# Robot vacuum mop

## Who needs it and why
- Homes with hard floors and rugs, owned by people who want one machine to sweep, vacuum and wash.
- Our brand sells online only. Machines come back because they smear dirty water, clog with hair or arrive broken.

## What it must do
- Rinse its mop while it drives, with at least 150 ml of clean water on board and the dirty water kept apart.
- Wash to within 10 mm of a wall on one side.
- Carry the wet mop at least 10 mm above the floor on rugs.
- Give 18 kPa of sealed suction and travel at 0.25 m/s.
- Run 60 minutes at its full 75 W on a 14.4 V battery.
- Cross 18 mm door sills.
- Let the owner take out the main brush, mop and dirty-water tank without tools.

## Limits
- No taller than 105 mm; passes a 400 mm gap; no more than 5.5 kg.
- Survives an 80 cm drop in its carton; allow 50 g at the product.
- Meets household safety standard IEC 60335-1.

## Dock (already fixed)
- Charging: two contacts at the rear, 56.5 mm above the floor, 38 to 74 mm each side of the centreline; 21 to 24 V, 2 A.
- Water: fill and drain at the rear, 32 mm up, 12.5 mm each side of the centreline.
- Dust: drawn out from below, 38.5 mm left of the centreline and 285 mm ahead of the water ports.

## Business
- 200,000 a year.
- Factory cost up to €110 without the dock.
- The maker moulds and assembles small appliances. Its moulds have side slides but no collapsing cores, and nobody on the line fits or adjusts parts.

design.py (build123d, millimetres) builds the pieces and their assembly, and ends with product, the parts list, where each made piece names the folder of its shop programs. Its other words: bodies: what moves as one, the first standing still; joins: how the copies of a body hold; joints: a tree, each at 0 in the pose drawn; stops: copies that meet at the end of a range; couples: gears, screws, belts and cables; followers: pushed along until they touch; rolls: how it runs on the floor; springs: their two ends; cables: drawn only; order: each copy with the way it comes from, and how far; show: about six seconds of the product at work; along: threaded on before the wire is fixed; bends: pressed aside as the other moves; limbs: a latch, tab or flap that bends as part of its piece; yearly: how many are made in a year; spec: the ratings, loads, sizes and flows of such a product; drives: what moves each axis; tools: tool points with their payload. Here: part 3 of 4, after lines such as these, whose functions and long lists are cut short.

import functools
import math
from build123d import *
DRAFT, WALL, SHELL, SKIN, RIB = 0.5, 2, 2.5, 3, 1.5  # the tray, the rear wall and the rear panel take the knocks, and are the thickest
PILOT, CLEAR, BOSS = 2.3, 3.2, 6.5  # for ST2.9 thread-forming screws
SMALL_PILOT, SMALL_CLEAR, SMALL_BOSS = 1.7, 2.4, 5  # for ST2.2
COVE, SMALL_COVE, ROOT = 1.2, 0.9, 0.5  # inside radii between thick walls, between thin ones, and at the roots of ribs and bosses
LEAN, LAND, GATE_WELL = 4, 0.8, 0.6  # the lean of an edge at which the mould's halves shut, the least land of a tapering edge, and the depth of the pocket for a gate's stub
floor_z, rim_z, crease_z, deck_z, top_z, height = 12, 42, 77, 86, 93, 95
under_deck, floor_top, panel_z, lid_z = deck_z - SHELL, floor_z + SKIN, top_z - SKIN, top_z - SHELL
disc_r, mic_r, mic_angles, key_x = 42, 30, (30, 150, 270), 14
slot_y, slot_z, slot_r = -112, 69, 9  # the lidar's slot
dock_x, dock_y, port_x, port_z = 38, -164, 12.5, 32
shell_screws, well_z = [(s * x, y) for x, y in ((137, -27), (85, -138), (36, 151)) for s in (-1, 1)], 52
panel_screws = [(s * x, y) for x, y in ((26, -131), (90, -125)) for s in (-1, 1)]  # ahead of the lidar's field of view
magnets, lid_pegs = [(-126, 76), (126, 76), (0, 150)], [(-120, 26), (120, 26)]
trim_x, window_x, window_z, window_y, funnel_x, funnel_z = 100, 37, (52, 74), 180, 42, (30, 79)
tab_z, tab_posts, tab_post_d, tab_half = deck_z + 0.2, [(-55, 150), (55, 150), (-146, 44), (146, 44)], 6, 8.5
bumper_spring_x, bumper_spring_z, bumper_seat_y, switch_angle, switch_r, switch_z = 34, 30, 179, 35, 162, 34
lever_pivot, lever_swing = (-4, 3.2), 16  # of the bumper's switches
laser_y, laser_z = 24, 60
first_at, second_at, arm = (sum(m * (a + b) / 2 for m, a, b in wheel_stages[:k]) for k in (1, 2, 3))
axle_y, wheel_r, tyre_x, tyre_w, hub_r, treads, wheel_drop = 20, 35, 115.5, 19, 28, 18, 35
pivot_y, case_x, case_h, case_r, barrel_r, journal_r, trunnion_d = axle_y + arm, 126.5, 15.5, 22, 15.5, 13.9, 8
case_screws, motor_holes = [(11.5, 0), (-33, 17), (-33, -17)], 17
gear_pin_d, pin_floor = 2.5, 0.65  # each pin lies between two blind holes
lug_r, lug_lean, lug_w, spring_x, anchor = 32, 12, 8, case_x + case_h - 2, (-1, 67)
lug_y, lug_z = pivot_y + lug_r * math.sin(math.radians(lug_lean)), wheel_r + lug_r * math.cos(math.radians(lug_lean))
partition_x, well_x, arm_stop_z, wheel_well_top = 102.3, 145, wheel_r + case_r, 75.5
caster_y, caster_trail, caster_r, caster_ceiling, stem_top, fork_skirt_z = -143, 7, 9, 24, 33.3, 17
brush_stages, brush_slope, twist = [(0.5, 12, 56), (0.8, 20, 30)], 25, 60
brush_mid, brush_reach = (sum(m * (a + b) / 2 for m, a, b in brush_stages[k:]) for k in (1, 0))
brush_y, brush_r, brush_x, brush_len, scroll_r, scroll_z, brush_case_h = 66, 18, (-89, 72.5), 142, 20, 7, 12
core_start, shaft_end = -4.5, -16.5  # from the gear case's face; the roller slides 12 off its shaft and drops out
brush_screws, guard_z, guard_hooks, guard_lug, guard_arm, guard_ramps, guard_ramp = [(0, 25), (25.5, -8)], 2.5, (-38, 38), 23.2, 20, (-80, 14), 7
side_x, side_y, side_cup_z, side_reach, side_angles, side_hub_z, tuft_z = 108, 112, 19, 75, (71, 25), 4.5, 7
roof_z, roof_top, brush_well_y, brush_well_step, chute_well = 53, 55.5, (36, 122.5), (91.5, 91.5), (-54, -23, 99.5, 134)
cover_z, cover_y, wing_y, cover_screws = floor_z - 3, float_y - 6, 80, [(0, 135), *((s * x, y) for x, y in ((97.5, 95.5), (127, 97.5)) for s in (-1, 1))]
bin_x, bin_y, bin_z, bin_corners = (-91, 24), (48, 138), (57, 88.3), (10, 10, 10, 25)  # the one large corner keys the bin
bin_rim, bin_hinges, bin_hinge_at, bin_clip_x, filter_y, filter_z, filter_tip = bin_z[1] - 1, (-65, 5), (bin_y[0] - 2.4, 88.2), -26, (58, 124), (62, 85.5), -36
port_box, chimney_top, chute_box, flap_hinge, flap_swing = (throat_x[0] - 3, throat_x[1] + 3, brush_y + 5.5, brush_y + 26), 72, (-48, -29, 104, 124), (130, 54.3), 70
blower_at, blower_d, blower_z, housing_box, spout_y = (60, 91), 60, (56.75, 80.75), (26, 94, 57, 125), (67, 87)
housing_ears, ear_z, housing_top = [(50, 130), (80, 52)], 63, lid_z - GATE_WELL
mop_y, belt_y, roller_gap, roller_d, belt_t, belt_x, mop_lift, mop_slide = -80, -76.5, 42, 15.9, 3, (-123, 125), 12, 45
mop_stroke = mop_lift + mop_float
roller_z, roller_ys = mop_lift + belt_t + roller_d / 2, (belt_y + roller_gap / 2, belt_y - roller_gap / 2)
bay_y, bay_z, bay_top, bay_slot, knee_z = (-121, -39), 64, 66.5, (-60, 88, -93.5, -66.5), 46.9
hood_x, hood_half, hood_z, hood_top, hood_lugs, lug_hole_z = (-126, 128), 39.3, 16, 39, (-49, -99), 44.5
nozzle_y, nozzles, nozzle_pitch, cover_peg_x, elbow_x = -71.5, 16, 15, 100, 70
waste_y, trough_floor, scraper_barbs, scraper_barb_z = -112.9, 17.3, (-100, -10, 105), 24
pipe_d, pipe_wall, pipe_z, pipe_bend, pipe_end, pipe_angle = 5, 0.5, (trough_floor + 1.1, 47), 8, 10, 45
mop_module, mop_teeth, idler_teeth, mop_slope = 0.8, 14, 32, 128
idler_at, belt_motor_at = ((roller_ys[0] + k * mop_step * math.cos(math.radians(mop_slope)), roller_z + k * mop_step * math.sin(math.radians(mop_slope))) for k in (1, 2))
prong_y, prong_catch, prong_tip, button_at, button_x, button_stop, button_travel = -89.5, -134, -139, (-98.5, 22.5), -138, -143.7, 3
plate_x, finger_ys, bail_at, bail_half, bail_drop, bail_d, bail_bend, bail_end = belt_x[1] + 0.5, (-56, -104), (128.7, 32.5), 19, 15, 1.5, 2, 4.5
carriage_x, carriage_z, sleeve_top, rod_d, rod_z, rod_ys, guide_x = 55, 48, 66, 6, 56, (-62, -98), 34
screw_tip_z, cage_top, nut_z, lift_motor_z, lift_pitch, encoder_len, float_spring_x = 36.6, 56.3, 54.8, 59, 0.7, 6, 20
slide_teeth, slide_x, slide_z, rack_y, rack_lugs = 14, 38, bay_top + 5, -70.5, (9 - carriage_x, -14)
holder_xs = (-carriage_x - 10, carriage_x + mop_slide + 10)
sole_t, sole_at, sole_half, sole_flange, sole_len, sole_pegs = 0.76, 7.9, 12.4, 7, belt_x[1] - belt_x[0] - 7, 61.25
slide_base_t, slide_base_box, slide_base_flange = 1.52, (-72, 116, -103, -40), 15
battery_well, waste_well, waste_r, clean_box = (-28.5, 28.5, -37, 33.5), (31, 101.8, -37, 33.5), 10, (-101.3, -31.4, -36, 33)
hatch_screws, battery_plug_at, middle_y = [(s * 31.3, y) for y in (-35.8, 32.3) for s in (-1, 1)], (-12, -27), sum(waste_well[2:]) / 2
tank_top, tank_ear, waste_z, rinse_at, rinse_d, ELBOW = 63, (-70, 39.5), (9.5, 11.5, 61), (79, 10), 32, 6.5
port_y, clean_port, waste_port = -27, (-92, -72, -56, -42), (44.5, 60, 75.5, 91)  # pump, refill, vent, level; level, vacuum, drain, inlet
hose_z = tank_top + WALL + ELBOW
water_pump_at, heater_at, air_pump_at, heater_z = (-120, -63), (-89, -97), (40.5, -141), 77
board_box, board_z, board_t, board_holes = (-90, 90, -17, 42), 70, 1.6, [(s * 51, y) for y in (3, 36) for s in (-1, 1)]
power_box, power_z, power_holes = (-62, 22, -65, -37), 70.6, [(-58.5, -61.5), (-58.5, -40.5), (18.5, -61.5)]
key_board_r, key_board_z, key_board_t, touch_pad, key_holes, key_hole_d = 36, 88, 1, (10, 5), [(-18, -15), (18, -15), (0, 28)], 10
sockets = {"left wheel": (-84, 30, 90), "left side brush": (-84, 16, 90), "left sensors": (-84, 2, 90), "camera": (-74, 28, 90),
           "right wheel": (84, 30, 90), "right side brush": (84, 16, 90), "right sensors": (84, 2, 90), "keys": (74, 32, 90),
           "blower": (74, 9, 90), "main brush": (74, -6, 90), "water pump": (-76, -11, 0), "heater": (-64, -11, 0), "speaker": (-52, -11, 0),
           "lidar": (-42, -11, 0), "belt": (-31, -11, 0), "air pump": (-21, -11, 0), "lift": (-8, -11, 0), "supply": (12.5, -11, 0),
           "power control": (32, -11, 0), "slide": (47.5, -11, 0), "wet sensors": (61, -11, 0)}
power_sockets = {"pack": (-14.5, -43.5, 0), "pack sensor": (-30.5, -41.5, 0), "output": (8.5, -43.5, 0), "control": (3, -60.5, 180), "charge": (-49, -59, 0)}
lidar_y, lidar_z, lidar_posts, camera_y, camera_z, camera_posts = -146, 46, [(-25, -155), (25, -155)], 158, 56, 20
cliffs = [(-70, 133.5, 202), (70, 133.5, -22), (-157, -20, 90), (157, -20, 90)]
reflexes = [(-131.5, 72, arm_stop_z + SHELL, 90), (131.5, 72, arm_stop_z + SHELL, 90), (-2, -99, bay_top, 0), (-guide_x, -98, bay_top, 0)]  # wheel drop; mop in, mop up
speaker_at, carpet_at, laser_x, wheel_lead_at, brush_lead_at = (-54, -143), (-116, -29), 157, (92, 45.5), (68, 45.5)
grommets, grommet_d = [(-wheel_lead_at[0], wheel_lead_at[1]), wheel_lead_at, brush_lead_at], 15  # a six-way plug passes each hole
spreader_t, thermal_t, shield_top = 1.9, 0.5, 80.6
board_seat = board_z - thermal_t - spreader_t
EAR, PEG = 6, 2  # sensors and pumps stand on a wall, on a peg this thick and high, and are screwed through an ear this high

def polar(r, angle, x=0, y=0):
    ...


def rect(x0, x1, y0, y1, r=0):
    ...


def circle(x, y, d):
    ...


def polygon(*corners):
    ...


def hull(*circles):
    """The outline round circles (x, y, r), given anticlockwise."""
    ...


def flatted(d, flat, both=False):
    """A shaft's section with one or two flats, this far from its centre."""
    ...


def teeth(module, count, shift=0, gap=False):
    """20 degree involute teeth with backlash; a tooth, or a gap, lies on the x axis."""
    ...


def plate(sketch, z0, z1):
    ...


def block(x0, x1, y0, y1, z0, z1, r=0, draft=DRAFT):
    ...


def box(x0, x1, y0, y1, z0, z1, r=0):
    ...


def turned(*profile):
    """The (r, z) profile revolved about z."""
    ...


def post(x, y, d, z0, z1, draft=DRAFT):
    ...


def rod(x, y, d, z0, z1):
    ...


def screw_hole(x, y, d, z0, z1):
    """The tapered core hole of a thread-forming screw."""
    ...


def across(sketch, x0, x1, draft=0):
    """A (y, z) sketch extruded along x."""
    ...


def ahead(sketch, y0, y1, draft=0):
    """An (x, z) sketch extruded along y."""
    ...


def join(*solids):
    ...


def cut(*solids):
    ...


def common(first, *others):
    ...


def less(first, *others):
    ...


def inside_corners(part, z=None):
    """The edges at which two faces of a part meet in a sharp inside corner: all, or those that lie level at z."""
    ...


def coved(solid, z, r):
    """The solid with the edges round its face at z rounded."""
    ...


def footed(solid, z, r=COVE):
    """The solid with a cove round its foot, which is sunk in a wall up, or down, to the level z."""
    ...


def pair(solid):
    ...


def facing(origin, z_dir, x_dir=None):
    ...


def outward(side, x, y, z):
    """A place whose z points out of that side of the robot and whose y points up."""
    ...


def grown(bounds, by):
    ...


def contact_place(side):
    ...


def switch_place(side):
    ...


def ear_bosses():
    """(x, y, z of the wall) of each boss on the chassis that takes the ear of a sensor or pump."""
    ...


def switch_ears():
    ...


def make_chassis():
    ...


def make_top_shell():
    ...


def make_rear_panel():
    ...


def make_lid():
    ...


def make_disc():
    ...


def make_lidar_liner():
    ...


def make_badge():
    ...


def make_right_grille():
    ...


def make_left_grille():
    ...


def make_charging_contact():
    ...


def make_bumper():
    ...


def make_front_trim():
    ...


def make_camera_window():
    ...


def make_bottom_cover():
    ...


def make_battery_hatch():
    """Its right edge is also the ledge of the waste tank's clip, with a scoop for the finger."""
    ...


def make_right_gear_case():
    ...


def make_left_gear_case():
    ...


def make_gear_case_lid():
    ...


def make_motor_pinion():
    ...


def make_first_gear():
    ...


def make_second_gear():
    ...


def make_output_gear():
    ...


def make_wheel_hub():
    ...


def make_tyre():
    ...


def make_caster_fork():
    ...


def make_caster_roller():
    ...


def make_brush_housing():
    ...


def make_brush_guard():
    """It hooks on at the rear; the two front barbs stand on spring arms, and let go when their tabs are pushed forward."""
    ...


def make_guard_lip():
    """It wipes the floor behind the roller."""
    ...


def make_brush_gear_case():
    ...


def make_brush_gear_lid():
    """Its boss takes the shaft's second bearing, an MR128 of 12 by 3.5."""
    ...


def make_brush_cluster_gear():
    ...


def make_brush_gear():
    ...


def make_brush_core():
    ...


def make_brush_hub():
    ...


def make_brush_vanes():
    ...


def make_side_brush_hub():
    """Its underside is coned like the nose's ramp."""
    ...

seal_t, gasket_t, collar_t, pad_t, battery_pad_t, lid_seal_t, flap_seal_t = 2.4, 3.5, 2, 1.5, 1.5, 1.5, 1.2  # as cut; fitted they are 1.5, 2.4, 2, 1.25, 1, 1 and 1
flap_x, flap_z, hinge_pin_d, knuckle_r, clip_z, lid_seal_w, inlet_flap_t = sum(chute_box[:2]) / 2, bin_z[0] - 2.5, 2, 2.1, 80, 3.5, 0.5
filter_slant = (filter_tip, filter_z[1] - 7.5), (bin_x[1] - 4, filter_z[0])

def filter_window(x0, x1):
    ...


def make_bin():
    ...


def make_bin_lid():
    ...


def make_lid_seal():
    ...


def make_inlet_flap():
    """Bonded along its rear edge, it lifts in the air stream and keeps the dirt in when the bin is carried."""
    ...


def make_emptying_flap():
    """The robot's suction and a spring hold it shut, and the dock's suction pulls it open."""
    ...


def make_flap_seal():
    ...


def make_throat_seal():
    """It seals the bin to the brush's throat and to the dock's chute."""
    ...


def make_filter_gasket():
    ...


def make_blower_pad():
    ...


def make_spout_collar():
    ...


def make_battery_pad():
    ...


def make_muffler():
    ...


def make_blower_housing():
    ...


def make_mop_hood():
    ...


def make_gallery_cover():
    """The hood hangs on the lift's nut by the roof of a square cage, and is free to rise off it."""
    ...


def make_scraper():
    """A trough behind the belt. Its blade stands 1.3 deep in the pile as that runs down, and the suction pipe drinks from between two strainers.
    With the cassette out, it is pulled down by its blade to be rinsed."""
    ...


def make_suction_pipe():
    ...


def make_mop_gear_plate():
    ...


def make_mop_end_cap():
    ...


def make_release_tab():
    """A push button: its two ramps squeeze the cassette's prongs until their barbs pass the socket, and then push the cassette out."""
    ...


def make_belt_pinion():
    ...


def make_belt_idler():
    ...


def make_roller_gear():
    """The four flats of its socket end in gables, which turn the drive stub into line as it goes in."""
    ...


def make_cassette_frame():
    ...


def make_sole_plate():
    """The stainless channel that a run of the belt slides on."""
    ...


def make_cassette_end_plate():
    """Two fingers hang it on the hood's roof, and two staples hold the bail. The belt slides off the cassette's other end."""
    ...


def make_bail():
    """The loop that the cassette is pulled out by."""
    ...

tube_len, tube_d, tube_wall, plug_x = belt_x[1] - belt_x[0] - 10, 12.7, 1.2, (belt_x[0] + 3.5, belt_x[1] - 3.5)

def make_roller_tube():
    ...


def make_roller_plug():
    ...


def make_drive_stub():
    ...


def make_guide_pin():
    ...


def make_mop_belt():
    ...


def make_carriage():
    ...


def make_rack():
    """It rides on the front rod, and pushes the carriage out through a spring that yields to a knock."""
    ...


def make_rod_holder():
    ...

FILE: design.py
def make_slide_base():
    (left, right, back, front), t = slide_base_box, slide_base_t
    with BuildPart() as p:
        section = less(across(rect(-200, front, -40, t, 2 * t), left, right), across(rect(-200, front - t, -40, 0, t), -200, 200))
        join(common(section, box(-200, 200, back, 0, t - slide_base_flange, t)))
        cut(box(*bay_slot, -1, 3, 3), *(rod(x, y, CLEAR, -1, 3) for x in holder_xs for y in rod_ys))
    return p.part


def make_slide_pinion():
    with BuildPart() as p:
        join(plate(teeth(mop_module, slide_teeth), 0, 4))
        cut(plate(flatted(3.08, 1.04), -1, 5))
    return p.part


def clamp_ends():
    return block(-50, 50, -5, 5, 2, 11.7, draft=LEAN)


def make_motor_clamp():
    with BuildPart() as p:
        join(common(block(-7.9, 7.9, -6, 6, 2, 11.7), clamp_ends()), box(-14, 14, -4, 4, EAR + 0.1, EAR + 1.6, 3))
        cut(block(-6.12, 6.12, -6, 6, 1, 10), *pair(rod(11, 0, SMALL_CLEAR, 0, 12)))
    return p.part


# Tanks
waste_box, tank_wall, clip_half, bush_d = grown(waste_well, -0.4), 2.4, 11, 9  # the waste tank bears the pump's vacuum


def make_clean_tank():
    with BuildPart() as p:
        join(coved(block(*clean_box, tank_top, floor_top, 8), floor_top, COVE + tank_wall))
        cut(coved(block(*grown(clean_box, -tank_wall), tank_top + 1, floor_top + tank_wall, 8 - tank_wall), floor_top + tank_wall, COVE))
    return p.part


def make_clean_tank_lid():
    top, (x, y) = tank_top + WALL, board_holes[0]
    with BuildPart() as p:
        join(box(*clean_box, tank_top, top, 8), plate(hull((*tank_ear, 4.5), (tank_ear[0], clean_box[3] - 2, 4.5)), tank_top, top),
             less(box(*grown(clean_box, -tank_wall - 0.15), tank_top - 1.5, tank_top + 1, 5.5), box(*grown(clean_box, -tank_wall - 1.4), 0, 100, 4.2)),
             post(x, y, SMALL_BOSS, tank_top + 1, board_seat), rod(x, y, SMALL_BOSS, tank_top - 1.5, tank_top + 1), post(clean_port[0], port_y, 7.6, tank_top + 1, floor_top + 4))
        cut(*(rod(at, port_y, d + 0.1, tank_top - 0.5, top + 1) for at, d in zip(clean_port, (4, 4, 1.5, 5))), post(clean_port[0], port_y, 3.9, tank_top, floor_top),
            rod(*tank_ear, CLEAR, tank_top - 1, top + 1), screw_hole(x, y, SMALL_PILOT, board_seat, tank_top - 0.3))
    return p.part


def make_waste_tank():
    """It plugs on to four stems from below. Part of its wall is a clip in front of a dry channel, and a plug in its top opens it for rinsing."""
    (tab, low, top), x = waste_z, waste_box[0]
    dip = (waste_port[2] - 5.2, waste_port[2] + 5.2, waste_box[2] + tank_wall, port_y + 5.2)  # the dock drains it up this channel
    barb_section = polygon((x + 0.5, floor_z + 0.05), (x - 1, floor_z + 0.05), (x - 0.99, floor_z + 0.6), (x + 0.04, floor_z + 2.7), (x + 0.5, floor_z + 2.7))
    with BuildPart() as p:
        join(block(*waste_box, low, top, waste_r - 0.4))
        cut(block(*grown(waste_box, -tank_wall), low - 1, top - 1.8, waste_r - 2.8))
        join(block(x + 0.8, x + 9.4, middle_y - clip_half - 1.9, middle_y + clip_half + 1.9, top - 1, low), block(*grown(dip, 1.7)[:2], waste_box[2] + 1, dip[3] + 1.7, top - 1, low + 1.5))
        fillet(inside_corners(p.part).filter_by_position(Axis.Z, low + 2, top), SMALL_COVE)
        cut(coved(block(x + 1.8, x + 7.5, middle_y - clip_half, middle_y + clip_half, low - 1, top - 1.8, COVE + 0.3), top - 1.8, SMALL_COVE), *(block(x - 1, x + 3.5, middle_y + s * clip_half, middle_y + s * (clip_half - 1.5), low - 1, 30) for s in (-1, 1)))
        join(box(x, x + 1.8, middle_y - 5, middle_y + 5, tab, low), *(ahead(barb_section, middle_y + s * 6, middle_y + s * 9.4) for s in (-1, 1)))
        cut(*(rod(at, port_y, bush_d, top - 3, top + 1) for at in waste_port), block(*dip, low - 1, top - 1.8, COVE + 0.3), rod(*rinse_at, rinse_d, top - 3, top + 1))
    return p.part


def make_waste_tank_base():
    """A finger in its pocket and a thumb on the clip pull the tank out."""
    (low, top, _), x = waste_z, waste_box[0]
    pocket = (x + 13, x + 29, middle_y - 11, middle_y + 11)
    with BuildPart() as p:
        join(block(*waste_box, top, low, waste_r - 0.4, 25), footed(coved(block(*grown(pocket, 1.8), top - 1, top + 11.8, 5.8, 3), top + 11.8, SMALL_COVE + 1.8), top, SMALL_COVE),
             less(box(*grown(waste_box, -tank_wall - 0.15), top - 1, top + 1.5, waste_r - 3), box(*grown(waste_box, -tank_wall - 1.4), 0, 50, waste_r - 4.2), box(0, x + 10, middle_y - clip_half - 2.2, middle_y + clip_half + 2.2, 0, 50)))
        cut(coved(block(*pocket, low - 0.5, top + 10, 4, 3), top + 10, SMALL_COVE), box(x - 1, x + 7.5, middle_y - clip_half, middle_y + clip_half, low - 1, top + 1))
    return p.part


# Boards
def make_main_board():
    with BuildPart() as p:
        join(box(*board_box, 0, board_t, 3))
        cut(*(rod(x, y, SMALL_CLEAR, -1, 3) for x, y in board_holes))
    return p.part


def make_power_board():
    with BuildPart() as p:
        join(box(*power_box, 0, board_t, 2))
        cut(*(rod(x, y, SMALL_CLEAR, -1, 3) for x, y in power_holes))
    return p.part


def underlay(thickness):
    with BuildPart() as p:
        join(box(*board_box, 0, thickness, 3))
        cut(*(rod(x, y, CLEAR, -1, 3) for x, y in board_holes))
    return p.part


def make_heat_spreader():
    return underlay(spreader_t)


def make_thermal_pad():
    return underlay(thermal_t)


def make_key_board():
    with BuildPart() as p:
        join(rod(0, 0, 2 * key_board_r, 0, key_board_t))
        cut(rod(0, 0, key_hole_d, -1, 3), *(rod(x, y, SMALL_CLEAR, -1, 3) for x, y in key_holes))
    return p.part


def make_touch_pad():
    with BuildPart() as p:
        join(rod(0, 0, touch_pad[0], 0, touch_pad[1]))
    return p.part


def make_board_shield():
    low, top = board_z + board_t, shield_top
    with BuildPart() as p:
        join(block(-67, 67, -6, board_box[3], top - 3, top, 4))
        cut(block(-65.8, 65.8, -4.8, board_box[3] - 1.2, top - 4, top - 1.2, 2.8))
        join(*(post(x, y, 7.6, top - 0.5, low) for x, y in board_holes))
        cut(*(post(x, y, 5.2, top + 1, low + 1) for x, y in board_holes), *(rod(x, y, SMALL_CLEAR, low - 1, top) for x, y in board_holes))
    return p.part


# Springs, drawn as plain tubes over coils and hooks: wire, outer diameter, active coils, free length, fitted length
wheel_spring = (0.9, 8, 34, 45, round(math.dist((lug_y, lug_z), anchor) - 0.3, 1))
bumper_spring = (0.45, 7, 4, 13.5, 9.1)
float_spring = (0.4, 6, 20, 45, sleeve_top - hood_top - 2 * WALL)
give_spring = (0.8, 8.4, 28, 84, carriage_x - 9 - rack_lugs[1])
button_spring = (0.4, 5, 6, 15, hood_x[0] - WALL - button_x)
# The flap's torsion spring: wire, coil radius, turns, pitch, preload in degrees; and length and slope of each leg
flap_spring, flap_legs = (0.5, 1.55, 14, 0.6, 100), ((6.3, 30), (4, 13.5))


def coil(wire, outer, coils, free, fitted):
    with BuildPart() as p:
        with BuildSketch():
            Circle(outer / 2)
            Circle(outer / 2 - wire, mode=Mode.SUBTRACT)
        extrude(amount=fitted)
    return p.part


def make_wheel_spring():
    return coil(*wheel_spring)


def make_bumper_spring():
    return coil(*bumper_spring)


def make_float_spring():
    return coil(*float_spring)


def make_give_spring():
    return coil(*give_spring)


def make_button_spring():
    return coil(*button_spring)


def flap_spring_leg(k):
    """Where this leg leaves the coil, and its tip."""
    (_, r, turns, pitch, _), (length, slope) = flap_spring, flap_legs[k]
    root = polar(r, 90 + slope)
    return [Vector(*at, (1 - k) * turns * pitch) for at in (root, polar(length * (2 * k - 1), slope, *root))]


def make_flap_spring():
    wire, r, turns, pitch, _ = flap_spring
    with BuildPart() as p:
        join(Pos(0, 0, -wire / 2 - 0.01) * coil(wire + 0.02, 2 * r + wire + 0.02, turns, 0, turns * pitch + wire + 0.02))
        join(*(facing(root, tip - root) * rod(0, 0, wire, 0, (tip - root).length) for root, tip in map(flap_spring_leg, (0, 1))))
    return p.part


# Bought parts
def unit(solids, holes=()):
    with BuildPart() as p:
        join(*solids)
        if holes:
            cut(*holes)
    return p.part


def make_tapping_screw(d, length):
    head, high = {2.2: (4.2, 1.83), 2.9: (5.5, 2.41)}[d]
    return unit([turned((0, high), (head / 3, high), (head / 2, high * 0.58), (head / 2, 0), (d / 2, 0), (d / 2, 0.8 * d - length), (0.1 * d, -length), (0, -length))], recess(head, high))


def recess(head, top):
    return [box(-a, a, -b, b, top - head / 5, top + 1) for a, b in ((head / 4, head / 16), (head / 16, head / 4))]


def make_machine_screw(d, length):
    head, high = {1.6: (3.2, 1.3), 2.5: (5, 2.1), 3: (5.6, 2.4)}[d]
    return unit([turned((0, high), (head * 0.29, high), (head / 2, high * 0.45), (head / 2, 0), (d / 2, 0), (d / 2, 0.12 * d - length), (0.38 * d, -length), (0, -length))], recess(head, high))


def make_countersunk_screw(d, length, head):
    return unit([turned((0, 0), (head / 2, 0), (head / 2, -0.1), (d / 2, (d - head) / 2 - 0.1), (d / 2, 0.8 * d - length), (0.1 * d, -length), (0, -length))], recess(head, 0))


def make_flange_screw(flange):
    return unit([turned((0, 1.8), (1.9, 1.8), (2.7, 0.8), (flange / 2, 0.7), (flange / 2, 0), (1.45, 0), (1.45, -6), (0.3, -8), (0, -8))], recess(5.5, 1.8))


def make_dowel(d, length):
    c = d / 10
    return turned((0, 0), (d / 2 - c, 0), (d / 2, c), (d / 2, length - c), (d / 2 - c, length), (0, length))


def make_ring(bore, outer, width):
    return unit([rod(0, 0, outer, 0, width)], [rod(0, 0, bore, -1, width + 1)])


def make_square_nut():
    return unit([box(-3.5, 3.5, -3.5, 3.5, -2.2, 0)], [rod(0, 0, 4, -5, 1)])

def make_motor(d, length, boss, shaft, holes, thread, cap=0):
    """A round motor or gearmotor with two tapped holes in its face at z = 0, and an encoder cap if it has one."""
    return unit([turned((0, 1.5), (boss / 2, 1.5), (boss / 2, 0), (d / 2 - 0.4, 0), (d / 2, -0.4), (d / 2, -length), (d / 2 - 1.5, -length), (d / 2 - 1.5, -length - 0.5 - cap), (0, -length - 0.5 - cap))],
                [rod(0, 0, shaft + 0.1, -12, 2), *(rod(0, s * holes / 2, thread, -4, 1) for s in (-1, 1))])


def make_shaft(d, length, flat=None):
    return unit([rod(0, 0, d, -11.9, 2), plate(flatted(d, flat) if flat else circle(0, 0, d), 2, length)])


def make_n20():
    return unit([box(-6, 6, -5, 5, -9, 0, 0.8), plate(flatted(12, 5, True), -24 - encoder_len, -9)], [rod(0, 0, 4.1, -12, 1), *pair(rod(4.5, 0, 1.6, -2.6, 1))])


def make_n20_shaft():
    return unit([rod(0, 0, 4, -11.9, 0.5), plate(flatted(3, 1), 0.5, 7)])


def make_lead_screw():
    return unit([rod(0, 0, 4, -11.9, lift_motor_z - screw_tip_z)])


def make_tuft():
    """Free, the bristles point 20 degrees down; they are drawn as the floor bends them."""
    strands = [Solid.make_loft([(Plane.YZ.offset(x) * circle(s * y, z, d)).wire() for x, y, z, d in ((13, 0.72, tuft_z, 1.3), (32, 1.4, 1.2, 2.4), (side_reach, 2.8, 1.6, 3.2))], ruled=True) for s in (-1, 1)]
    return unit([across(circle(0, tuft_z, 3), 5, 14.5), *strands])


def make_blower():
    x, y = blower_at
    return unit([turned((0, 0), (28, 0), (blower_d / 2, 2), (blower_d / 2, 22), (28, 24), (0, 24)), box(0, housing_box[1] + 4 - x, spout_y[0] - y, spout_y[1] - y, 3, 22)],
                [rod(0, 0, 26, 20, 25), rod(0, 0, 50, 12, 22), rod(0, 0, 3.1, 2, 13), box(0, 50, spout_y[0] - y + 1.5, spout_y[1] - y - 1.5, 4.5, 20.5)])


def make_impeller():
    return unit([rod(0, 0, 3, 2.1, 20), rod(0, 0, 47, 12.5, 13.7), *(Rot(0, 0, a) * Pos(9, 0) * Rot(0, 0, 40) * box(0, 15, -0.4, 0.4, 13, 20) for a in range(0, 360, 40))])


def make_filter():
    """A wedge with 35 cm2 of pleats behind a mesh on its slanted face; two fingers pinch the rib in its mouth."""
    x, (back, front), (low, top) = bin_x[1], filter_y, filter_z
    wedge = common(ahead(polygon((x, top), (filter_tip, top), *filter_slant, (x, low)), back - 1, front + 1), filter_window(filter_tip, x))
    hollow = polygon((x + 1, top - 1.5), (filter_tip + 10, top - 1.5), (x + 1, low + 7))
    return unit([wedge], [ahead(hollow, back + 3, (back + front) / 2 - 1), ahead(hollow, (back + front) / 2 + 1, front - 3),
                          *(box(filter_tip + 2, x - 3, y - 0.6, y + 0.6, low - 1, top - 1.5) for y in range(back + 4, front - 3, 4))])


def make_lidar():
    return unit([box(-19, 19, -19, 19, 0, 20, 8), box(-28.5, 28.5, -12.5, -5.5, 0, 2, 3)], [rod(0, 0, 10.1, 12, 21), *(rod(x, y - lidar_y, SMALL_CLEAR, -1, 3) for x, y in lidar_posts)])


def make_lidar_head():
    return unit([rod(0, 0, 10, 12.1, 21), turned((0, 20.3), (17.5, 20.3), (17.5, 40.5), (16, 42), (0, 42))], [ahead(circle(s * 5, 34, 8), -14, -20) for s in (-1, 1)])


def make_camera():
    return unit([box(-15, 15, -6, 5, 0, 16, 1), box(-camera_posts - 3, camera_posts + 3, -3, 3, 0, 1.5, 2), ahead(circle(0, 8, 10), 4, 8.5), *(ahead(circle(s * 9, 8, 4), 4, 7) for s in (-1, 1))],
                list(pair(rod(camera_posts, 0, SMALL_CLEAR, -1, 3))))


def eared(solids, x, y, z=EAR, holes=(), peg=0):
    """A sensor or pump with its mounting ear, and a locating hole this far along x."""
    return unit([*solids, plate(hull((x, y, 2.6), (x * 0.4, y * 0.4, 2.6)), z, z + 1.5)], [rod(x, y, SMALL_CLEAR, z - 1, z + 3), *holes, *([] if peg is None else [rod(peg, 0, PEG + 0.1, -1, PEG + 0.3)])])


def make_cliff_sensor():
    return eared([box(-9.5, 9.5, -4, 4, 0, 16, 1), box(-6.8, 6.8, -2.3, 2.3, -2, 1, 1)], 13, 0, peg=None)


def make_reflex_barrier():
    return eared([box(-5, 4.8, -3, 3, 0, 8, 0.5)], 8, 0)


def make_bumper_switch():
    return eared([box(-6.4, 6.4, -3.2, 3.2, 0, 5.8)], -10, -2, 0)


def make_switch_lever():
    return plate(polygon(lever_pivot, (8, 11.25), (9.5, 11.25), (9.5, 11.55), (7.9, 11.55), (lever_pivot[0] - 0.2, lever_pivot[1] + 0.25)), 1, 5)


def make_side_laser():
    return eared([box(-5, 5, -7, 7, 0, 16, 1)], 0, 12, 0)


def make_speaker():
    return eared([box(-15, 15, -11, 11, 0, 12, 3)], -19, 6)


def make_water_pump():
    return eared([box(-7.5, 7.5, -12, 12, 0, 14, 3), ahead(circle(0, hose_z - bay_top, 3), -17, 17)], -11.5, 0, holes=[ahead(circle(0, hose_z - bay_top, 1.8), -18, 18)])


def make_heater():
    z = heater_z - bay_top
    return eared([box(-13, 13, -5.5, 6, 0, 16, 2), across(circle(0, z, 3), -18, 18)], 0, 10.5, holes=[across(circle(0, z, 1.8), -19, 19)], peg=9)


def make_air_pump():
    return eared([across(flatted(16, 7, True), -18, 2).moved(Pos(0, 0, 7)), box(2, 17, -8.5, 8.5, 0, 15, 2), *(across(circle(y, 7, 3), 16, 22) for y in (0, -5))], -6, -11.5, peg=10)


def make_elbow(d, stem=WALL, barb_d=None):
    barb_d = barb_d or d - 1
    return unit([rod(0, 0, d, -stem, 1), rod(0, 0, d + 1.5, 0, ELBOW + d / 2 + 0.5), across(circle(0, ELBOW, barb_d), 0, 11)], [rod(0, 0, d - 2, -stem - 1, ELBOW + d / 2 - 1), across(circle(0, ELBOW, barb_d - 1.2), 0, 12)])


def make_filter_elbow():
    return unit([make_elbow(6, 10, 3), make_ring(5, 12, 3).moved(Pos(0, 0, 0.5))])


def make_bush():
    r = bush_d / 2
    return turned((2.7, -2.8), (r, -2.8), (r, 0), (r + 1, 0), (r + 1, 1.5), (3.6, 1.5), (2.7, 0.3))


def make_rinse_plug():
    r = rinse_d / 2
    return unit([turned((0, 0), (r - 2, 0), (r - 2, -4), (r - 0.3, -4), (r + 0.7, -2.2), (r + 0.7, -1.8), (r + 0.2, -1.8), (r + 0.2, 0), (r + 2, 0), (r + 2, 1.5), (0, 1.5)), box(-5, 5, -r - 7, -r, 0, 1.5, 2)])


def make_grommet():
    r = grommet_d / 2
    return turned((1.6, -SHELL - 1), (r, -SHELL - 1), (r + 0.5, -SHELL), (r + 0.02, -SHELL), (r + 0.02, 0), (r + 1, 0), (r + 1, 1.5), (1.6, 1.5))


def make_level_probe(d, length):
    return unit([rod(0, 0, 8, 0, 4), rod(0, 0, d, -length, 1)])


def make_dock_valve(bore):
    r = bore / 2
    return turned((r + 0.5, 0), (5.5, 0), (5.5, -1.2), (3.95, -1.2), (3.95, -5), (3.7, -5.5), (3.7, -14), (r + 0.6, -14), (r + 0.6, -20), (r, -20), (r, -3), (r + 0.5, -3))


def make_carpet_sensor():
    return unit([post(0, 0, 10, floor_top + 4, floor_z + 0.5), rod(0, 0, 13, floor_top + 3, floor_top + 8)])


def make_battery():
    """Eight cells lie in rows of three, two and three."""
    x, y = battery_plug_at
    return unit([ahead(rect(-27.75, 27.75, floor_z, bay_z - 1, 8), middle_y - 34, middle_y + 34), box(x - 4, x + 4, y - 2, y + 2, bay_z - 2, bay_top + 5, 1)])


def make_battery_socket():
    return eared([box(-8, 10, -6.5, 6.5, 0, 9, 1)], -13, 0, holes=[box(-4.2, 4.2, -2.2, 2.2, -1, 5.5, 1), block(-5.4, 5.4, -3.4, 3.4, 0, 1.2, 2, 44)], peg=8)


# Places
SIDES, NAMES = (-1, 1), ("left", "right")
UP, DOWN, FRONT, BACK, RIGHT, LEFT = [0, 0, 1], [0, 0, -1], [0, 1, 0], [0, -1, 0], [1, 0, 0], [-1, 0, 0]
FLIP = Rot(180, 0, 0)
arms = [outward(s, case_x, pivot_y, wheel_r) * Rot(0, 0, 180 * (s < 0)) for s in SIDES]
brush_case = outward(1, brush_x[1], brush_y, brush_r)
brush_train = brush_case * Rot(0, 0, brush_slope)
mop_gear = lambda y, z: outward(-1, -hood_x[0] + 4.6, y, z) * Rot(0, 0, 180 - mop_slope)
belt_motor = outward(-1, -hood_x[0], *belt_motor_at)
lift_motor = Pos(0, mop_y, lift_motor_z) * FLIP
slide_motor = facing((slide_x, rack_y + 4, slide_z), BACK, RIGHT)
side_brushes = [Pos(s * side_x, side_y) * Rot(0, 0, a) for s, a in zip(SIDES, side_angles)]
side_motors = [Pos(s * side_x, side_y, side_cup_z + SHELL) * FLIP for s in SIDES]
lid_top, cover_top, board_top = tank_top + WALL, hood_top + WALL, board_z + board_t
flap_spring_place = outward(1, flap_x - flap_spring[2] * flap_spring[3] / 2, *flap_hinge)
pipe_place = Pos(elbow_x, waste_y) * Rot(0, 0, pipe_angle)
bumper_seats, float_seats = [Vector(s * bumper_spring_x, bumper_seat_y - bumper_spring[4], bumper_spring_z) for s in SIDES], [Vector(s * float_spring_x, mop_y, cover_top) for s in SIDES]
give_seat, button_seat = Vector(rack_lugs[1], rod_ys[0], rod_z), Vector(hood_x[0] - WALL, *button_at)
spring_ends = [(Vector(s * spring_x, *anchor), Vector(s * spring_x, lug_y, lug_z)) for s in SIDES]

if __name__ == "__main__":
    screw, small_screw = make_tapping_screw(2.9, 9.5), make_tapping_screw(2.2, 6.5)
    m3, gear_pin, pinion = make_machine_screw(3, 5), make_dowel(gear_pin_d, 16), make_motor_pinion()
    outer_ring, inner_ring, magnet = make_ring(12.95, 19, 5), make_ring(10, 12.9, 5), make_dowel(6, 3)
    copies = lambda piece, places: [place * piece for place in places]
    assembly = Compound(children=[
        Location() * make_chassis(),  # Chassis-1
        Location() * make_top_shell(),  # Top shell-1
        Location() * make_rear_panel(),  # Rear panel-1
        Location() * make_lid(),  # Lid-1
        Location() * make_disc(),  # Disc-1
        Location() * make_lidar_liner(),  # Lidar liner-1
        Location() * make_badge(),  # Badge-1
        Location() * make_left_grille(),  # Left grille-1
        Location() * make_right_grille(),  # Right grille-1
        *copies(make_charging_contact(), [contact_place(s) for s in SIDES]),  # Charging contact
        Location() * make_bottom_cover(),  # Bottom cover-1
        Location() * make_battery_hatch(),  # Battery hatch-1
        *copies(make_countersunk_screw(2.2, 9.5, 3.8), [Pos(x, y, cover_z) * FLIP for x, y in hatch_screws]),  # Hatch screw
        *copies(screw, [Pos(x, y, well_z - WALL) * FLIP for x, y in shell_screws]),  # Shell screw
        *copies(make_tapping_screw(2.9, 13), [Pos(x, y, slot_z - SHELL) * FLIP for x, y in panel_screws]),  # Panel screw
        *copies(make_countersunk_screw(2.9, 9.5, 5.5), [Pos(x, y, cover_z) * FLIP for x, y in cover_screws]),  # Cover screw
        *copies(magnet, [Pos(x, y, deck_z - 3) for x, y in magnets]),  # Deck magnet
        *copies(magnet, [Pos(x, y, deck_z) for x, y in magnets]),  # Lid magnet
        Location() * make_bumper(),  # Bumper-1
        Location() * make_front_trim(),  # Front trim-1
        facing((0, window_y - WALL, sum(window_z) / 2), BACK, RIGHT) * make_camera_window(),  # Camera window-1
        *copies(make_flange_screw(12), [Pos(x, y, tab_z + WALL + 0.2) for x, y in tab_posts]),  # Bumper screw
        *copies(make_bumper_spring(), [facing(at, FRONT) for at in bumper_seats]),  # Bumper spring
        outward(-1, case_x, pivot_y, wheel_r) * make_left_gear_case(),  # Left gear case-1
        arms[1] * make_right_gear_case(),  # Right gear case-1
        *copies(make_gear_case_lid(), [a * Pos(0, 0, case_h) for a in arms]),  # Gear case lid
        *copies(make_countersunk_screw(2.2, 9.5, 3.8), [a * Pos(x, y, case_h + WALL) for a in arms for x, y in case_screws]),  # Gear case screw
        *copies(make_motor(24.4, 30.8, 6.4, 2.3, motor_holes, 3, 4.5), arms),  # Wheel motor
        *copies(make_shaft(2.3, 7.5, 0.85), arms),  # Wheel motor shaft
        *copies(m3, [a * Pos(0, s * motor_holes / 2, WALL) for a in (*arms, brush_train * Pos(brush_reach, 0)) for s in SIDES]),  # Motor screw
        *copies(pinion, [a * Pos(0, 0, 2.6) for a in (*arms, brush_train * Pos(brush_reach, 0))]),  # Motor pinion
        *copies(gear_pin, [a * Pos(-x, 0, pin_floor) for a in arms for x in (first_at, second_at)]),  # Gear pin
        *copies(make_first_gear(), [a * Pos(-first_at, 0, 2.8) for a in arms]),  # First gear
        *copies(make_second_gear(), [a * Pos(-second_at, 0, 6.5) for a in arms]),  # Second gear
        *copies(make_output_gear(), [a * Pos(-arm, 0) for a in arms]),  # Output gear
        *copies(outer_ring, [*(a * Pos(-arm, 0, 1) for a in arms), brush_case * Pos(0, 0, -3)]),  # Bearing outer ring
        *copies(inner_ring, [*(a * Pos(-arm, 0, 1) for a in arms), brush_case * Pos(0, 0, -3)]),  # Bearing inner ring
        *copies(make_wheel_hub(), [outward(s, tyre_x, axle_y, wheel_r) for s in SIDES]),  # Wheel hub
        *copies(make_tyre(), [outward(s, tyre_x, axle_y, wheel_r) for s in SIDES]),  # Tyre
        *copies(make_tapping_screw(2.9, 13), [outward(s, tyre_x - tyre_w / 2 + 3.5, axle_y, wheel_r) * FLIP for s in SIDES]),  # Hub screw
        *copies(make_wheel_spring(), [facing(a, b - a, RIGHT) for a, b in spring_ends]),  # Wheel spring
        Pos(0, caster_y) * make_caster_fork(),  # Caster fork-1
        outward(1, 0, caster_y - caster_trail, caster_r) * make_caster_roller(),  # Caster roller-1
        outward(1, -10, caster_y - caster_trail, caster_r) * make_dowel(3, 20),  # Caster axle-1
        Pos(0, caster_y, stem_top) * make_flange_screw(9),  # Caster screw-1
        Location() * make_brush_housing(),  # Brush housing-1
        Location() * make_brush_guard(),  # Brush guard-1
        Location() * make_guard_lip(),  # Guard lip-1
        brush_case * make_brush_gear_case(),  # Brush gear case-1
        brush_case * Pos(0, 0, brush_case_h) * make_brush_gear_lid(),  # Brush gear lid-1
        *copies(make_tapping_screw(2.9, 22), [brush_case * Pos(u, v, brush_case_h + WALL) for u, v in brush_screws]),  # Brush case screw
        brush_train * Pos(brush_reach, 0) * make_motor(24.4, 30.8, 6.4, 2.3, motor_holes, 3),  # Brush motor-1
        brush_train * Pos(brush_reach, 0) * make_shaft(2.3, 7.5, 0.85),  # Brush motor shaft-1
        brush_train * Pos(brush_mid, 0, pin_floor) * make_dowel(gear_pin_d, 14),  # Brush gear pin-1
        brush_train * Pos(brush_mid, 0, 2.8) * make_brush_cluster_gear(),  # Brush cluster gear-1
        brush_train * make_brush_gear(),  # Brush gear-1
        brush_case * Pos(0, 0, brush_case_h) * make_ring(9.75, 12, 3.5),  # Small bearing outer ring-1
        brush_case * Pos(0, 0, brush_case_h) * make_ring(8, 9.7, 3.5),  # Small bearing inner ring-1
        brush_train * make_brush_hub(),  # Brush hub-1
        *copies(magnet, [brush_train * Pos(0, 0, z) for z in (shaft_end, shaft_end - 3)]),  # Roller magnet
        brush_train * make_brush_core(),  # Brush core-1
        brush_train * make_brush_vanes(),  # Brush vanes-1
        *copies(make_motor(25, 42, 7, 4, motor_holes, 3), side_motors),  # Side brush motor
        *copies(less(make_shaft(4, 14.5, 1.5), rod(0, 0, 2, 10.5, 15)), [b * Pos(0, 0, side_cup_z + SHELL) * Rot(0, 180, 0) for b in side_brushes]),  # Side brush shaft
        *copies(make_machine_screw(3, 6), [m * Pos(0, s * motor_holes / 2, SHELL) for m in side_motors for s in SIDES]),  # Side motor screw
        *copies(make_side_brush_hub(), side_brushes),  # Side brush hub
        *copies(make_countersunk_screw(2, 6, 3.8), [b * Pos(0, 0, side_hub_z) * FLIP for b in side_brushes]),  # Side brush screw
        *copies(make_tuft(), side_brushes),  # Side brush tuft
        Location() * make_bin(),  # Bin-1
        Location() * make_bin_lid(),  # Bin lid-1
        Location() * make_filter(),  # Filter-1
        Pos(0, 0, bin_z[1] - lid_seal_t) * make_lid_seal(),  # Lid seal-1
        *copies(make_dowel(hinge_pin_d, 16), [outward(1, x - 8, *bin_hinge_at) for x in bin_hinges]),  # Lid pin
        Pos(0, 0, chimney_top) * make_inlet_flap(),  # Inlet flap-1
        Location() * make_emptying_flap(),  # Emptying flap-1
        Pos(0, 0, flap_z + 1.5) * make_flap_seal(),  # Flap seal-1
        outward(1, flap_x - 13, *flap_hinge) * make_dowel(hinge_pin_d, 26),  # Flap pin-1
        flap_spring_place * make_flap_spring(),  # Flap spring-1
        Pos(0, 0, roof_top) * make_throat_seal(),  # Throat seal-1
        outward(1, housing_box[0] + 0.15 - gasket_t, 0, 0) * make_filter_gasket(),  # Filter gasket-1
        Pos(0, 0, roof_top) * make_blower_pad(),  # Blower pad-1
        outward(1, housing_box[1] - 0.1, 0, 0) * make_spout_collar(),  # Spout collar-1
        Pos(*blower_at, blower_z[0]) * make_blower(),  # Blower-1
        Pos(*blower_at, blower_z[0]) * make_impeller(),  # Impeller-1
        Location() * make_blower_housing(),  # Blower housing-1
        *copies(screw, [Pos(x, y, ear_z + WALL) for x, y in housing_ears]),  # Blower screw
        outward(1, 112, spout_y[0] + 1, arm_stop_z + SHELL) * make_muffler(),  # Muffler-1
        Location() * make_mop_hood(),  # Mop hood-1
        Location() * make_gallery_cover(),  # Gallery cover-1
        Location() * make_scraper(),  # Scraper-1
        pipe_place * make_suction_pipe(),  # Suction pipe-1
        Location() * make_mop_gear_plate(),  # Mop gear plate-1
        Location() * make_mop_end_cap(),  # Mop end cap-1
        Location() * make_release_tab(),  # Release tab-1
        facing(button_seat, LEFT) * make_button_spring(),  # Button spring-1
        *copies(make_tapping_screw(2.9, 19), [outward(-1, -hood_x[0] + WALL + 9.6, y, lug_hole_z) for y in hood_lugs]),  # End cap screw
        belt_motor * Rot(0, 0, 90) * make_motor(20, 46, 7, 4, 15, 2.5),  # Belt motor-1
        belt_motor * Rot(0, 0, 180 - mop_slope) * make_shaft(4, 9, 1.5),  # Belt motor shaft-1
        *copies(make_machine_screw(2.5, 5), [belt_motor * Pos(s * 7.5, 0, WALL) for s in SIDES]),  # Belt motor screw
        mop_gear(*belt_motor_at) * make_belt_pinion(),  # Belt pinion-1
        mop_gear(*idler_at) * make_belt_idler(),  # Belt idler-1
        outward(-1, -hood_x[0], *idler_at) * make_dowel(3, 14),  # Idler pin-1
        mop_gear(roller_ys[0], roller_z) * make_roller_gear(),  # Roller gear-1
        Location() * make_cassette_frame(),  # Cassette frame-1
        *copies(make_sole_plate(), [facing((sum(belt_x) / 2, belt_y, roller_z + s * sole_at), (0, 0, -s), FRONT) for s in SIDES]),  # Sole plate
        Location() * make_cassette_end_plate(),  # Cassette end plate-1
        outward(1, bail_at[0], belt_y, bail_at[1]) * make_bail(),  # Bail-1
        *copies(make_tapping_screw(2.2, 8), [outward(1, plate_x + WALL, belt_y + s * 5, roller_z) for s in SIDES]),  # End plate screw
        *copies(make_roller_tube(), [outward(1, plug_x[0] + 1.5, y, roller_z) for y in roller_ys]),  # Roller tube
        *copies(make_ring(tube_d, roller_d, tube_len), [outward(1, plug_x[0] + 1.5, y, roller_z) for y in roller_ys]),  # Roller sleeve
        *copies(make_roller_plug(), [facing((x, y, roller_z), way) for y in roller_ys for x, way in zip(plug_x, (RIGHT, LEFT))]),  # Roller plug
        mop_gear(roller_ys[0], roller_z) * Pos(0, 0, hood_x[0] - belt_x[0] - 4.3) * make_drive_stub(),  # Drive stub-1
        *copies(make_dowel(4, 12), [facing((x, roller_ys[k], roller_z), way) for k, x, way in ((0, belt_x[1] - 0.3, LEFT), (1, belt_x[0] + 0.3, RIGHT), (1, belt_x[1] - 0.3, LEFT))]),  # Roller stub
        outward(1, belt_x[0], belt_y, roller_z) * make_mop_belt(),  # Mop belt-1
        *copies(make_guide_pin(), [Pos(s * guide_x, mop_y, sleeve_top + mop_stroke) for s in SIDES]),  # Guide pin
        Pos(0, mop_y, nut_z) * make_square_nut(),  # Lift nut-1
        *copies(make_float_spring(), [Pos(at) for at in float_seats]),  # Float spring
        Location() * make_carriage(),  # Carriage-1
        Location() * make_rack(),  # Rack-1
        facing(give_seat, RIGHT) * make_give_spring(),  # Give spring-1
        lift_motor * make_n20(),  # Lift motor-1
        lift_motor * make_lead_screw(),  # Lead screw-1
        *copies(make_machine_screw(1.6, 3), [lift_motor * Pos(s * 4.5, 0, 1.2) for s in SIDES]),  # Lift motor screw
        *copies(make_dowel(rod_d, holder_xs[1] - holder_xs[0] - 8), [outward(1, holder_xs[0] + 4, y, rod_z) for y in rod_ys]),  # Guide rod
        Pos(0, 0, bay_z - slide_base_t) * make_slide_base(),  # Slide base-1
        *copies(make_rod_holder(), [Pos(x, y) * Rot(0, 0, 180 * (x > 0)) for x in holder_xs for y in rod_ys]),  # Rod holder
        *copies(screw, [Pos(x, y, bay_top) for x in holder_xs for y in rod_ys]),  # Holder screw
        slide_motor * make_n20(),  # Slide motor-1
        slide_motor * Rot(0, 0, -90) * make_n20_shaft(),  # Slide motor shaft-1
        slide_motor * Pos(0, 0, 2) * Rot(0, 0, -90) * make_slide_pinion(),  # Slide pinion-1
        Pos(slide_x, -57, bay_top) * make_motor_clamp(),  # Motor clamp-1
        *copies(small_screw, [Pos(slide_x + s * 11, -57, bay_top + EAR + 1.6) for s in SIDES]),  # Clamp screw
        Location() * make_clean_tank(),  # Clean tank-1
        Location() * make_clean_tank_lid(),  # Clean tank lid-1
        Pos(*tank_ear, lid_top) * screw,  # Tank screw-1
        *copies(make_elbow(4), [*(Pos(x, port_y, lid_top) * Rot(0, 0, a) for x, a in zip(clean_port, (180, -90))), Pos(elbow_x, nozzle_y, cover_top)]),  # Small elbow
        rod(clean_port[2], port_y, 8, lid_top, lid_top + 0.3),  # Vent membrane-1
        Pos(clean_port[3], port_y, lid_top) * make_level_probe(5, 44),  # Level probe-1
        Location() * make_waste_tank(),  # Waste tank-1
        Location() * make_waste_tank_base(),  # Waste tank base-1
        *copies(make_bush(), [Pos(x, port_y, waste_z[2]) for x in waste_port]),  # Tank bush
        Pos(*rinse_at, waste_z[2]) * make_rinse_plug(),  # Rinse plug-1
        Pos(waste_port[0], port_y, bay_top) * make_level_probe(6, 16),  # Full probe-1
        Pos(waste_port[1], port_y, bay_top) * Rot(0, 0, -90) * make_filter_elbow(),  # Filter elbow-1
        *copies(make_elbow(6, 10), [Pos(x, port_y, bay_top) * Rot(0, 0, a) for x, a in zip(waste_port[2:], (-90, 0))]),  # Large elbow
        facing((-port_x, -170.8, port_z), BACK) * make_dock_valve(2),  # Dock valve-1
        facing((port_x, -170.8, port_z), BACK) * make_dock_valve(3.8),  # Drain valve-1
        Pos(*water_pump_at, bay_top) * make_water_pump(),  # Water pump-1
        Pos(*heater_at, bay_top) * make_heater(),  # Heater-1
        Pos(*air_pump_at, floor_top) * make_air_pump(),  # Air pump-1
        Location() * make_battery(),  # Battery-1
        Pos(0, 0, bay_z - battery_pad_t) * make_battery_pad(),  # Battery pad-1
        Pos(*battery_plug_at, bay_top) * make_battery_socket(),  # Battery socket-1
        *copies(make_grommet(), [Pos(x, y, roof_top) for x, y in grommets]),  # Grommet
        Pos(0, 0, board_seat) * make_heat_spreader(),  # Heat spreader-1
        Pos(0, 0, board_z - thermal_t) * make_thermal_pad(),  # Thermal pad-1
        Pos(0, 0, board_z) * make_main_board(),  # Main board-1
        Location() * make_board_shield(),  # Board shield-1
        *copies(make_tapping_screw(2.2, 9.5), [Pos(x, y, board_top + 1) for x, y in board_holes]),  # Board screw
        Pos(0, 0, power_z) * make_power_board(),  # Power board-1
        *copies(small_screw, [Pos(x, y, power_z + board_t) for x, y in power_holes]),  # Power board screw
        Pos(0, 0, key_board_z) * make_key_board(),  # Key board-1
        *copies(make_tapping_screw(2.2, 6.5), [Pos(x, y, key_board_z + key_board_t) for x, y in key_holes]),  # Key board screw
        *copies(make_touch_pad(), [Pos(s * key_x, 0, key_board_z + key_board_t) for s in SIDES]),  # Touch pad
        Pos(0, lidar_y, lidar_z) * make_lidar(),  # Lidar-1
        Pos(0, lidar_y, lidar_z) * make_lidar_head(),  # Lidar head-1
        Pos(0, camera_y, camera_z) * make_camera(),  # Camera-1
        Pos(laser_x, laser_y, laser_z - 8) * make_side_laser(),  # Side laser-1
        *copies(make_cliff_sensor(), [Pos(x, y, floor_top) * Rot(0, 0, a) for x, y, a in cliffs]),  # Cliff sensor
        *copies(make_reflex_barrier(), [Pos(x, y, z) * Rot(0, 0, a) for x, y, z, a in reflexes]),  # Reflex barrier
        *copies(make_bumper_switch(), [switch_place(s) for s in SIDES]),  # Bumper switch
        *copies(make_switch_lever(), [switch_place(s) for s in SIDES]),  # Switch lever
        Pos(*carpet_at) * make_carpet_sensor(),  # Carpet sensor-1
        Pos(*speaker_at, floor_top) * make_speaker(),  # Speaker-1
        *copies(small_screw, [*(Pos(x, y, z + EAR + 1.5) for x, y, z in ear_bosses()), *(Pos(x, y, lidar_z + 2) for x, y in lidar_posts),
                              *(Pos(s * camera_posts, camera_y, camera_z + 1.5) for s in SIDES), Pos(laser_x, laser_y + 12, laser_z - 6.5), *(Pos(x, y, z + 1.5) for x, y, z in switch_ears())]),  # Ear screw
    ])


def made(material, finish, folder=None, **more):
    return {"material": material, "finish": finish, "folder": folder, **more}


def bought(name, finish, grams=None, **more):
    return {"bought": name, "finish": finish, **({"grams": grams} if grams else {}), **more}


def tapped(d, pitch, spacing, depth, along_x=False):
    spots = [(s * spacing / 2, 0) if along_x else (0, s * spacing / 2) for s in SIDES]
    return [{"male": False, "d": d, "pitch": pitch, "from": [x, y, 0], "to": [x, y, -depth]} for x, y in spots]


def forming(d, start, length):
    return [{"male": True, "d": d, "pitch": -0.45 * d, "from": [0, 0, -start], "to": [0, 0, -length]}]


def n(piece, *numbers):
    return [f"{piece}-{k}" for k in numbers]


def put(names, way=UP, travel=100, **more):
    return {"put": [names] if isinstance(names, str) else names, "from": way, "travel": travel, **more}


def group(name, first, *steps):
    return {"group": name, "steps": [{"put": [first]}, *steps]}


def hinge(name, on, at, axis=RIGHT, **more):
    return {"name": name, "type": "hinge", "on": on, "moves": name, "at": list(at), "axis": axis, **more}


def slide(name, on, at, axis, travel, moves=None, **more):
    return {"name": name, "type": "slide", "on": on, "moves": moves or name, "at": list(at), "axis": axis, "range": [0, travel], **more}


def seated(copy, first, at, second, way, sizes):
    return {"copy": copy, "from": [first, list(at)], "to": [second, list(at + Vector(way) * sizes[4])]}


def mesh(follows, drive, ratio, follower, driver):
    return {"follows": follows, "drive": drive, "ratio": ratio, "between": [follower, driver]}


def lead(d, finish, *route, loop=None):
    """A lead or hose through these corners, each rounded to a little over three diameters. A body's name stands before the points that move with it.
    From the last corner a free loop may run on to (body, point, direction)."""
    body, corners, through = "frame", [], []
    for item in route:
        if isinstance(item, str):
            body = item
        else:
            corners.append((body, Vector(item)))
    ways = [(b[1] - a[1]).normalized() for a, b in zip(corners, corners[1:])]
    through.append((*corners[0], ways[0]))
    for (body, spot), before, after in zip(corners[1:], ways, ways[1:]):
        back = max(3.2 * d * math.tan(math.radians(before.get_angle(after)) / 2), 0.6)
        through += [(body, spot - before * back, before), (body, spot + after * back, after)]
    through += [(*corners[-1], ways[-1]), *([(loop[0], Vector(loop[1]), loop[2])] if loop else [])]
    through = [b for a, b in zip([None] + through, through) if a is None or (a[1] - b[1]).length > 0.5]
    return {"d": d, "finish": finish, "through": [[body, [round(v, 2) for v in spot], [round(v, 3) for v in way]] for body, spot, way in through]}


def plug(name, shift=0):
    """The way down into a socket of the main board or the power board."""
    (x, y, angle), top = (sockets[name], board_top) if name in sockets else (power_sockets[name], power_z + board_t)
    return [(*polar(shift, angle, x, y), z) for z in (over, top + 3.5)]


def to_socket(name, d, *route, shift=0, finish=None):
    """A flat signal lead of thickness 1, or a thicker power core, that ends in its keyed plug."""
    return lead(d, finish or (SIGNAL if d == 1 else LIVE), *route, "frame", *plug(name, shift))


def return_core(live):
    """The black return core that runs beside a lead; their ends lie level."""
    aside, ends = Vector(1, 1, -0.7) * live["d"], (0, len(live["through"]) - 1)
    spots = [Vector(spot) + aside - Vector(way) * aside.dot(Vector(way)) * (k in ends) for k, (_, spot, way) in enumerate(live["through"])]
    return {**live, "finish": RETURN, "through": [[body, [round(v, 2) for v in spot], way] for spot, (body, _, way) in zip(spots, live["through"])]}


over = 82.3  # leads run under the deck at this height
WHITE, GREY, BLACK, CLEAR_PLASTIC, STEEL, HOSE = "#f2f4f5 plastic", "#8d9296 plastic", "black plastic", "clear", "zinc steel", "white rubber"

SIGNAL, LIVE, RETURN, CHARGE = "grey rubber", "red rubber", "black rubber", "yellow rubber"
PURPLE, NATURAL, POM, NYLON = "#43296b plastic", "#ece8dc plastic", "acetal (POM)", "PA6-GF30"
wheel_motor, brush_motor = "370 DC motor 14.4 V 6000 rpm with Hall encoder", "370 DC motor 14.4 V 10000 rpm 15 W"
side_motor, belt_gearmotor = "25 mm geared DC motor 14.4 V 45:1 180 rpm with tapped shaft", "20 mm geared DC motor 14.4 V 42:1 310 rpm"
lift_gearmotor, slide_gearmotor = "N20 geared DC motor 12 V 30:1 with M4 lead screw and encoder", "N20 geared DC motor 12 V 298:1 with encoder"
blower, lidar = "blower 20 kPa with brushless motor 14.4 V 50 W and driver", "time-of-flight lidar 5 V 1 W with brushless motor"
small_bearing, lever_switch = "sealed ball bearing MR128 8x12x3.5", "lever microswitch 3.3 V with mounting ear and plug"
pieces = {
    **{name: made("PC-ABS", WHITE) for name in ("Chassis", "Bottom cover", "Battery hatch", "Top shell", "Rear panel", "Lid", "Bumper")},
    **{name: made("ABS", WHITE) for name in ("Mop hood", "Gallery cover", "Mop end cap")},
    **{name: made("ABS", "#b9bcba plastic") for name in ("Left grille", "Right grille")},
    **{name: made("ABS", GREY) for name in ("Wheel hub", "Brush housing", "Brush guard", "Brush core", "Brush hub", "Blower housing", "Motor clamp", "Emptying flap")},
    **{name: made("ABS", CLEAR_PLASTIC) for name in ("Bin", "Bin lid", "Clean tank", "Clean tank lid", "Waste tank", "Waste tank base")},
    **{name: made("ABS", PURPLE) for name in ("Badge", "Release tab")},
    **{name: made(NYLON, GREY) for name in ("Left gear case", "Right gear case", "Gear case lid", "Brush gear case", "Brush gear lid", "Mop gear plate", "Cassette frame", "Caster fork", "Rod holder")},
    **{name: made(POM, NATURAL) for name in ("First gear", "Output gear", "Brush cluster gear", "Belt pinion", "Roller gear", "Carriage", "Rack")},
    **{name: made("PA6", NATURAL) for name in ("Second gear", "Brush gear", "Belt idler", "Slide pinion", "Roller plug")},
    "Cassette end plate": made(POM, PURPLE), "Side brush hub": made("PA6", PURPLE),
    **{name: made("rubber EPDM", "grey rubber") for name in ("Inlet flap", "Flap seal", "Blower pad")},
    **{name: made("foam", "black rubber") for name in ("Throat seal", "Lid seal", "Filter gasket", "Spout collar", "Battery pad", "Muffler", "Touch pad")},
    **{name: made("spring steel", STEEL) for name in ("Wheel spring", "Bumper spring")},
    **{name: made("stainless spring steel 301", "stainless steel") for name in ("Float spring", "Give spring", "Button spring", "Flap spring")},
    **{name: made("stainless steel 304", "stainless steel") for name in ("Drive stub", "Guide pin", "Roller tube", "Sole plate", "Slide base", "Suction pipe", "Bail")},
    **{name: made("FR4", "green plastic") for name in ("Main board", "Power board", "Key board")},
    "Disc": made("PC", WHITE), "Front trim": made("PC", "#a9b1b4 plastic"), "Lidar liner": made("ABS", BLACK), "Camera window": made("PC", BLACK),
    "Board shield": made("PC", CLEAR_PLASTIC), "Charging contact": made("brass C260", "nickel"), "Motor pinion": made("brass C360", "brass"),
    "Tyre": made("TPE", "black rubber"), "Brush vanes": made("TPE", PURPLE), "Guard lip": made("TPE", "grey rubber"), "Caster roller": made(POM, GREY), "Scraper": made("ABS", BLACK),
    "Heat spreader": made("aluminium 5052-H32", "aluminium"), "Thermal pad": made("silicone", "grey rubber"),
    **{name: {"bought": "TAPPING 2.9x9.5"} for name in ("Shell screw", "Blower screw", "Holder screw", "Tank screw")},
    **{name: {"bought": "TAPPING 2.2x6.5"} for name in ("Clamp screw", "Key board screw", "Ear screw", "Power board screw")},
    "End plate screw": {"bought": "TAPPING 2.2x8"}, "Board screw": {"bought": "TAPPING 2.2x9.5"}, "Panel screw": {"bought": "TAPPING 2.9x13"},
    "Motor screw": {"bought": "ISO7045 M3x5"}, "Side motor screw": {"bought": "ISO7045 M3x6"},  # all machine screws go in with thread-locking compound
    "Side brush screw": bought("countersunk screw ISO 7046 M2x6", STEEL, threads=[{"male": True, "d": 2, "pitch": 0.4, "from": [0, 0, -1], "to": [0, 0, -6]}]),
    **{name: {"bought": "MAGNET 6x3"} for name in ("Deck magnet", "Lid magnet", "Roller magnet")},
    **{name: {"bought": "BEARING 6800 2RS"} for name in ("Bearing outer ring", "Bearing inner ring")},
    "Small bearing outer ring": bought(small_bearing, "steel", 0.7), "Small bearing inner ring": bought(small_bearing, "steel", 0.4),
    **{name: bought(f"tapping screw ST2.9x8 with a {d} mm flange", STEEL, threads=forming(2.9, 0, 8)) for name, d in (("Bumper screw", 12), ("Caster screw", 9))},
    "Hub screw": {"bought": "TAPPING 2.9x13"}, "Brush case screw": {"bought": "TAPPING 2.9x22"}, "End cap screw": {"bought": "TAPPING 2.9x19"},
    "Belt motor screw": {"bought": "ISO7045 M2.5x5 A2", "finish": "stainless steel"}, "Lift motor screw": {"bought": "ISO7045 M1.6x3"},
    "Lift nut": bought("brass square nut DIN 562 M4", "brass", 0.7, threads=[{"male": False, "d": 4, "pitch": lift_pitch, "from": [0, 0, 0], "to": [0, 0, -2.2]}]),
    "Cover screw": bought("countersunk tapping screw ISO 7050 ST2.9x9.5", STEEL, threads=forming(2.9, 1.5, 9.5)),
    **{name: bought("countersunk tapping screw ISO 7050 ST2.2x9.5", STEEL, threads=forming(2.2, 1, 9.5)) for name in ("Gear case screw", "Hatch screw")},
    "Gear pin": {"bought": "ISO2338 2.5x16"}, "Brush gear pin": {"bought": "ISO2338 2.5x14"},
    # The grooves that lock these pins in their seats are not drawn
    "Idler pin": bought("stainless grooved pin ISO 8745 3x14", "stainless steel", 0.8), "Caster axle": bought("stainless pin ISO 2338 3x20", "stainless steel", 1.1),
    "Lid pin": bought("stainless grooved pin ISO 8745 2x16", "stainless steel", 0.4), "Flap pin": bought("stainless grooved pin ISO 8745 2x26", "stainless steel", 0.6),
    "Roller stub": bought("stainless grooved pin ISO 8745 4x12", "stainless steel", 1.2), "Guide rod": bought("ground stainless shaft 6 x 167", "stainless steel", 37),
    "Wheel motor": bought(wheel_motor, "steel", 63, threads=tapped(3, 0.5, motor_holes, 4)), "Wheel motor shaft": bought(wheel_motor, "steel", 0.5),
    "Brush motor": bought(brush_motor, "steel", 59, threads=tapped(3, 0.5, motor_holes, 4)), "Brush motor shaft": bought(brush_motor, "steel", 0.5),
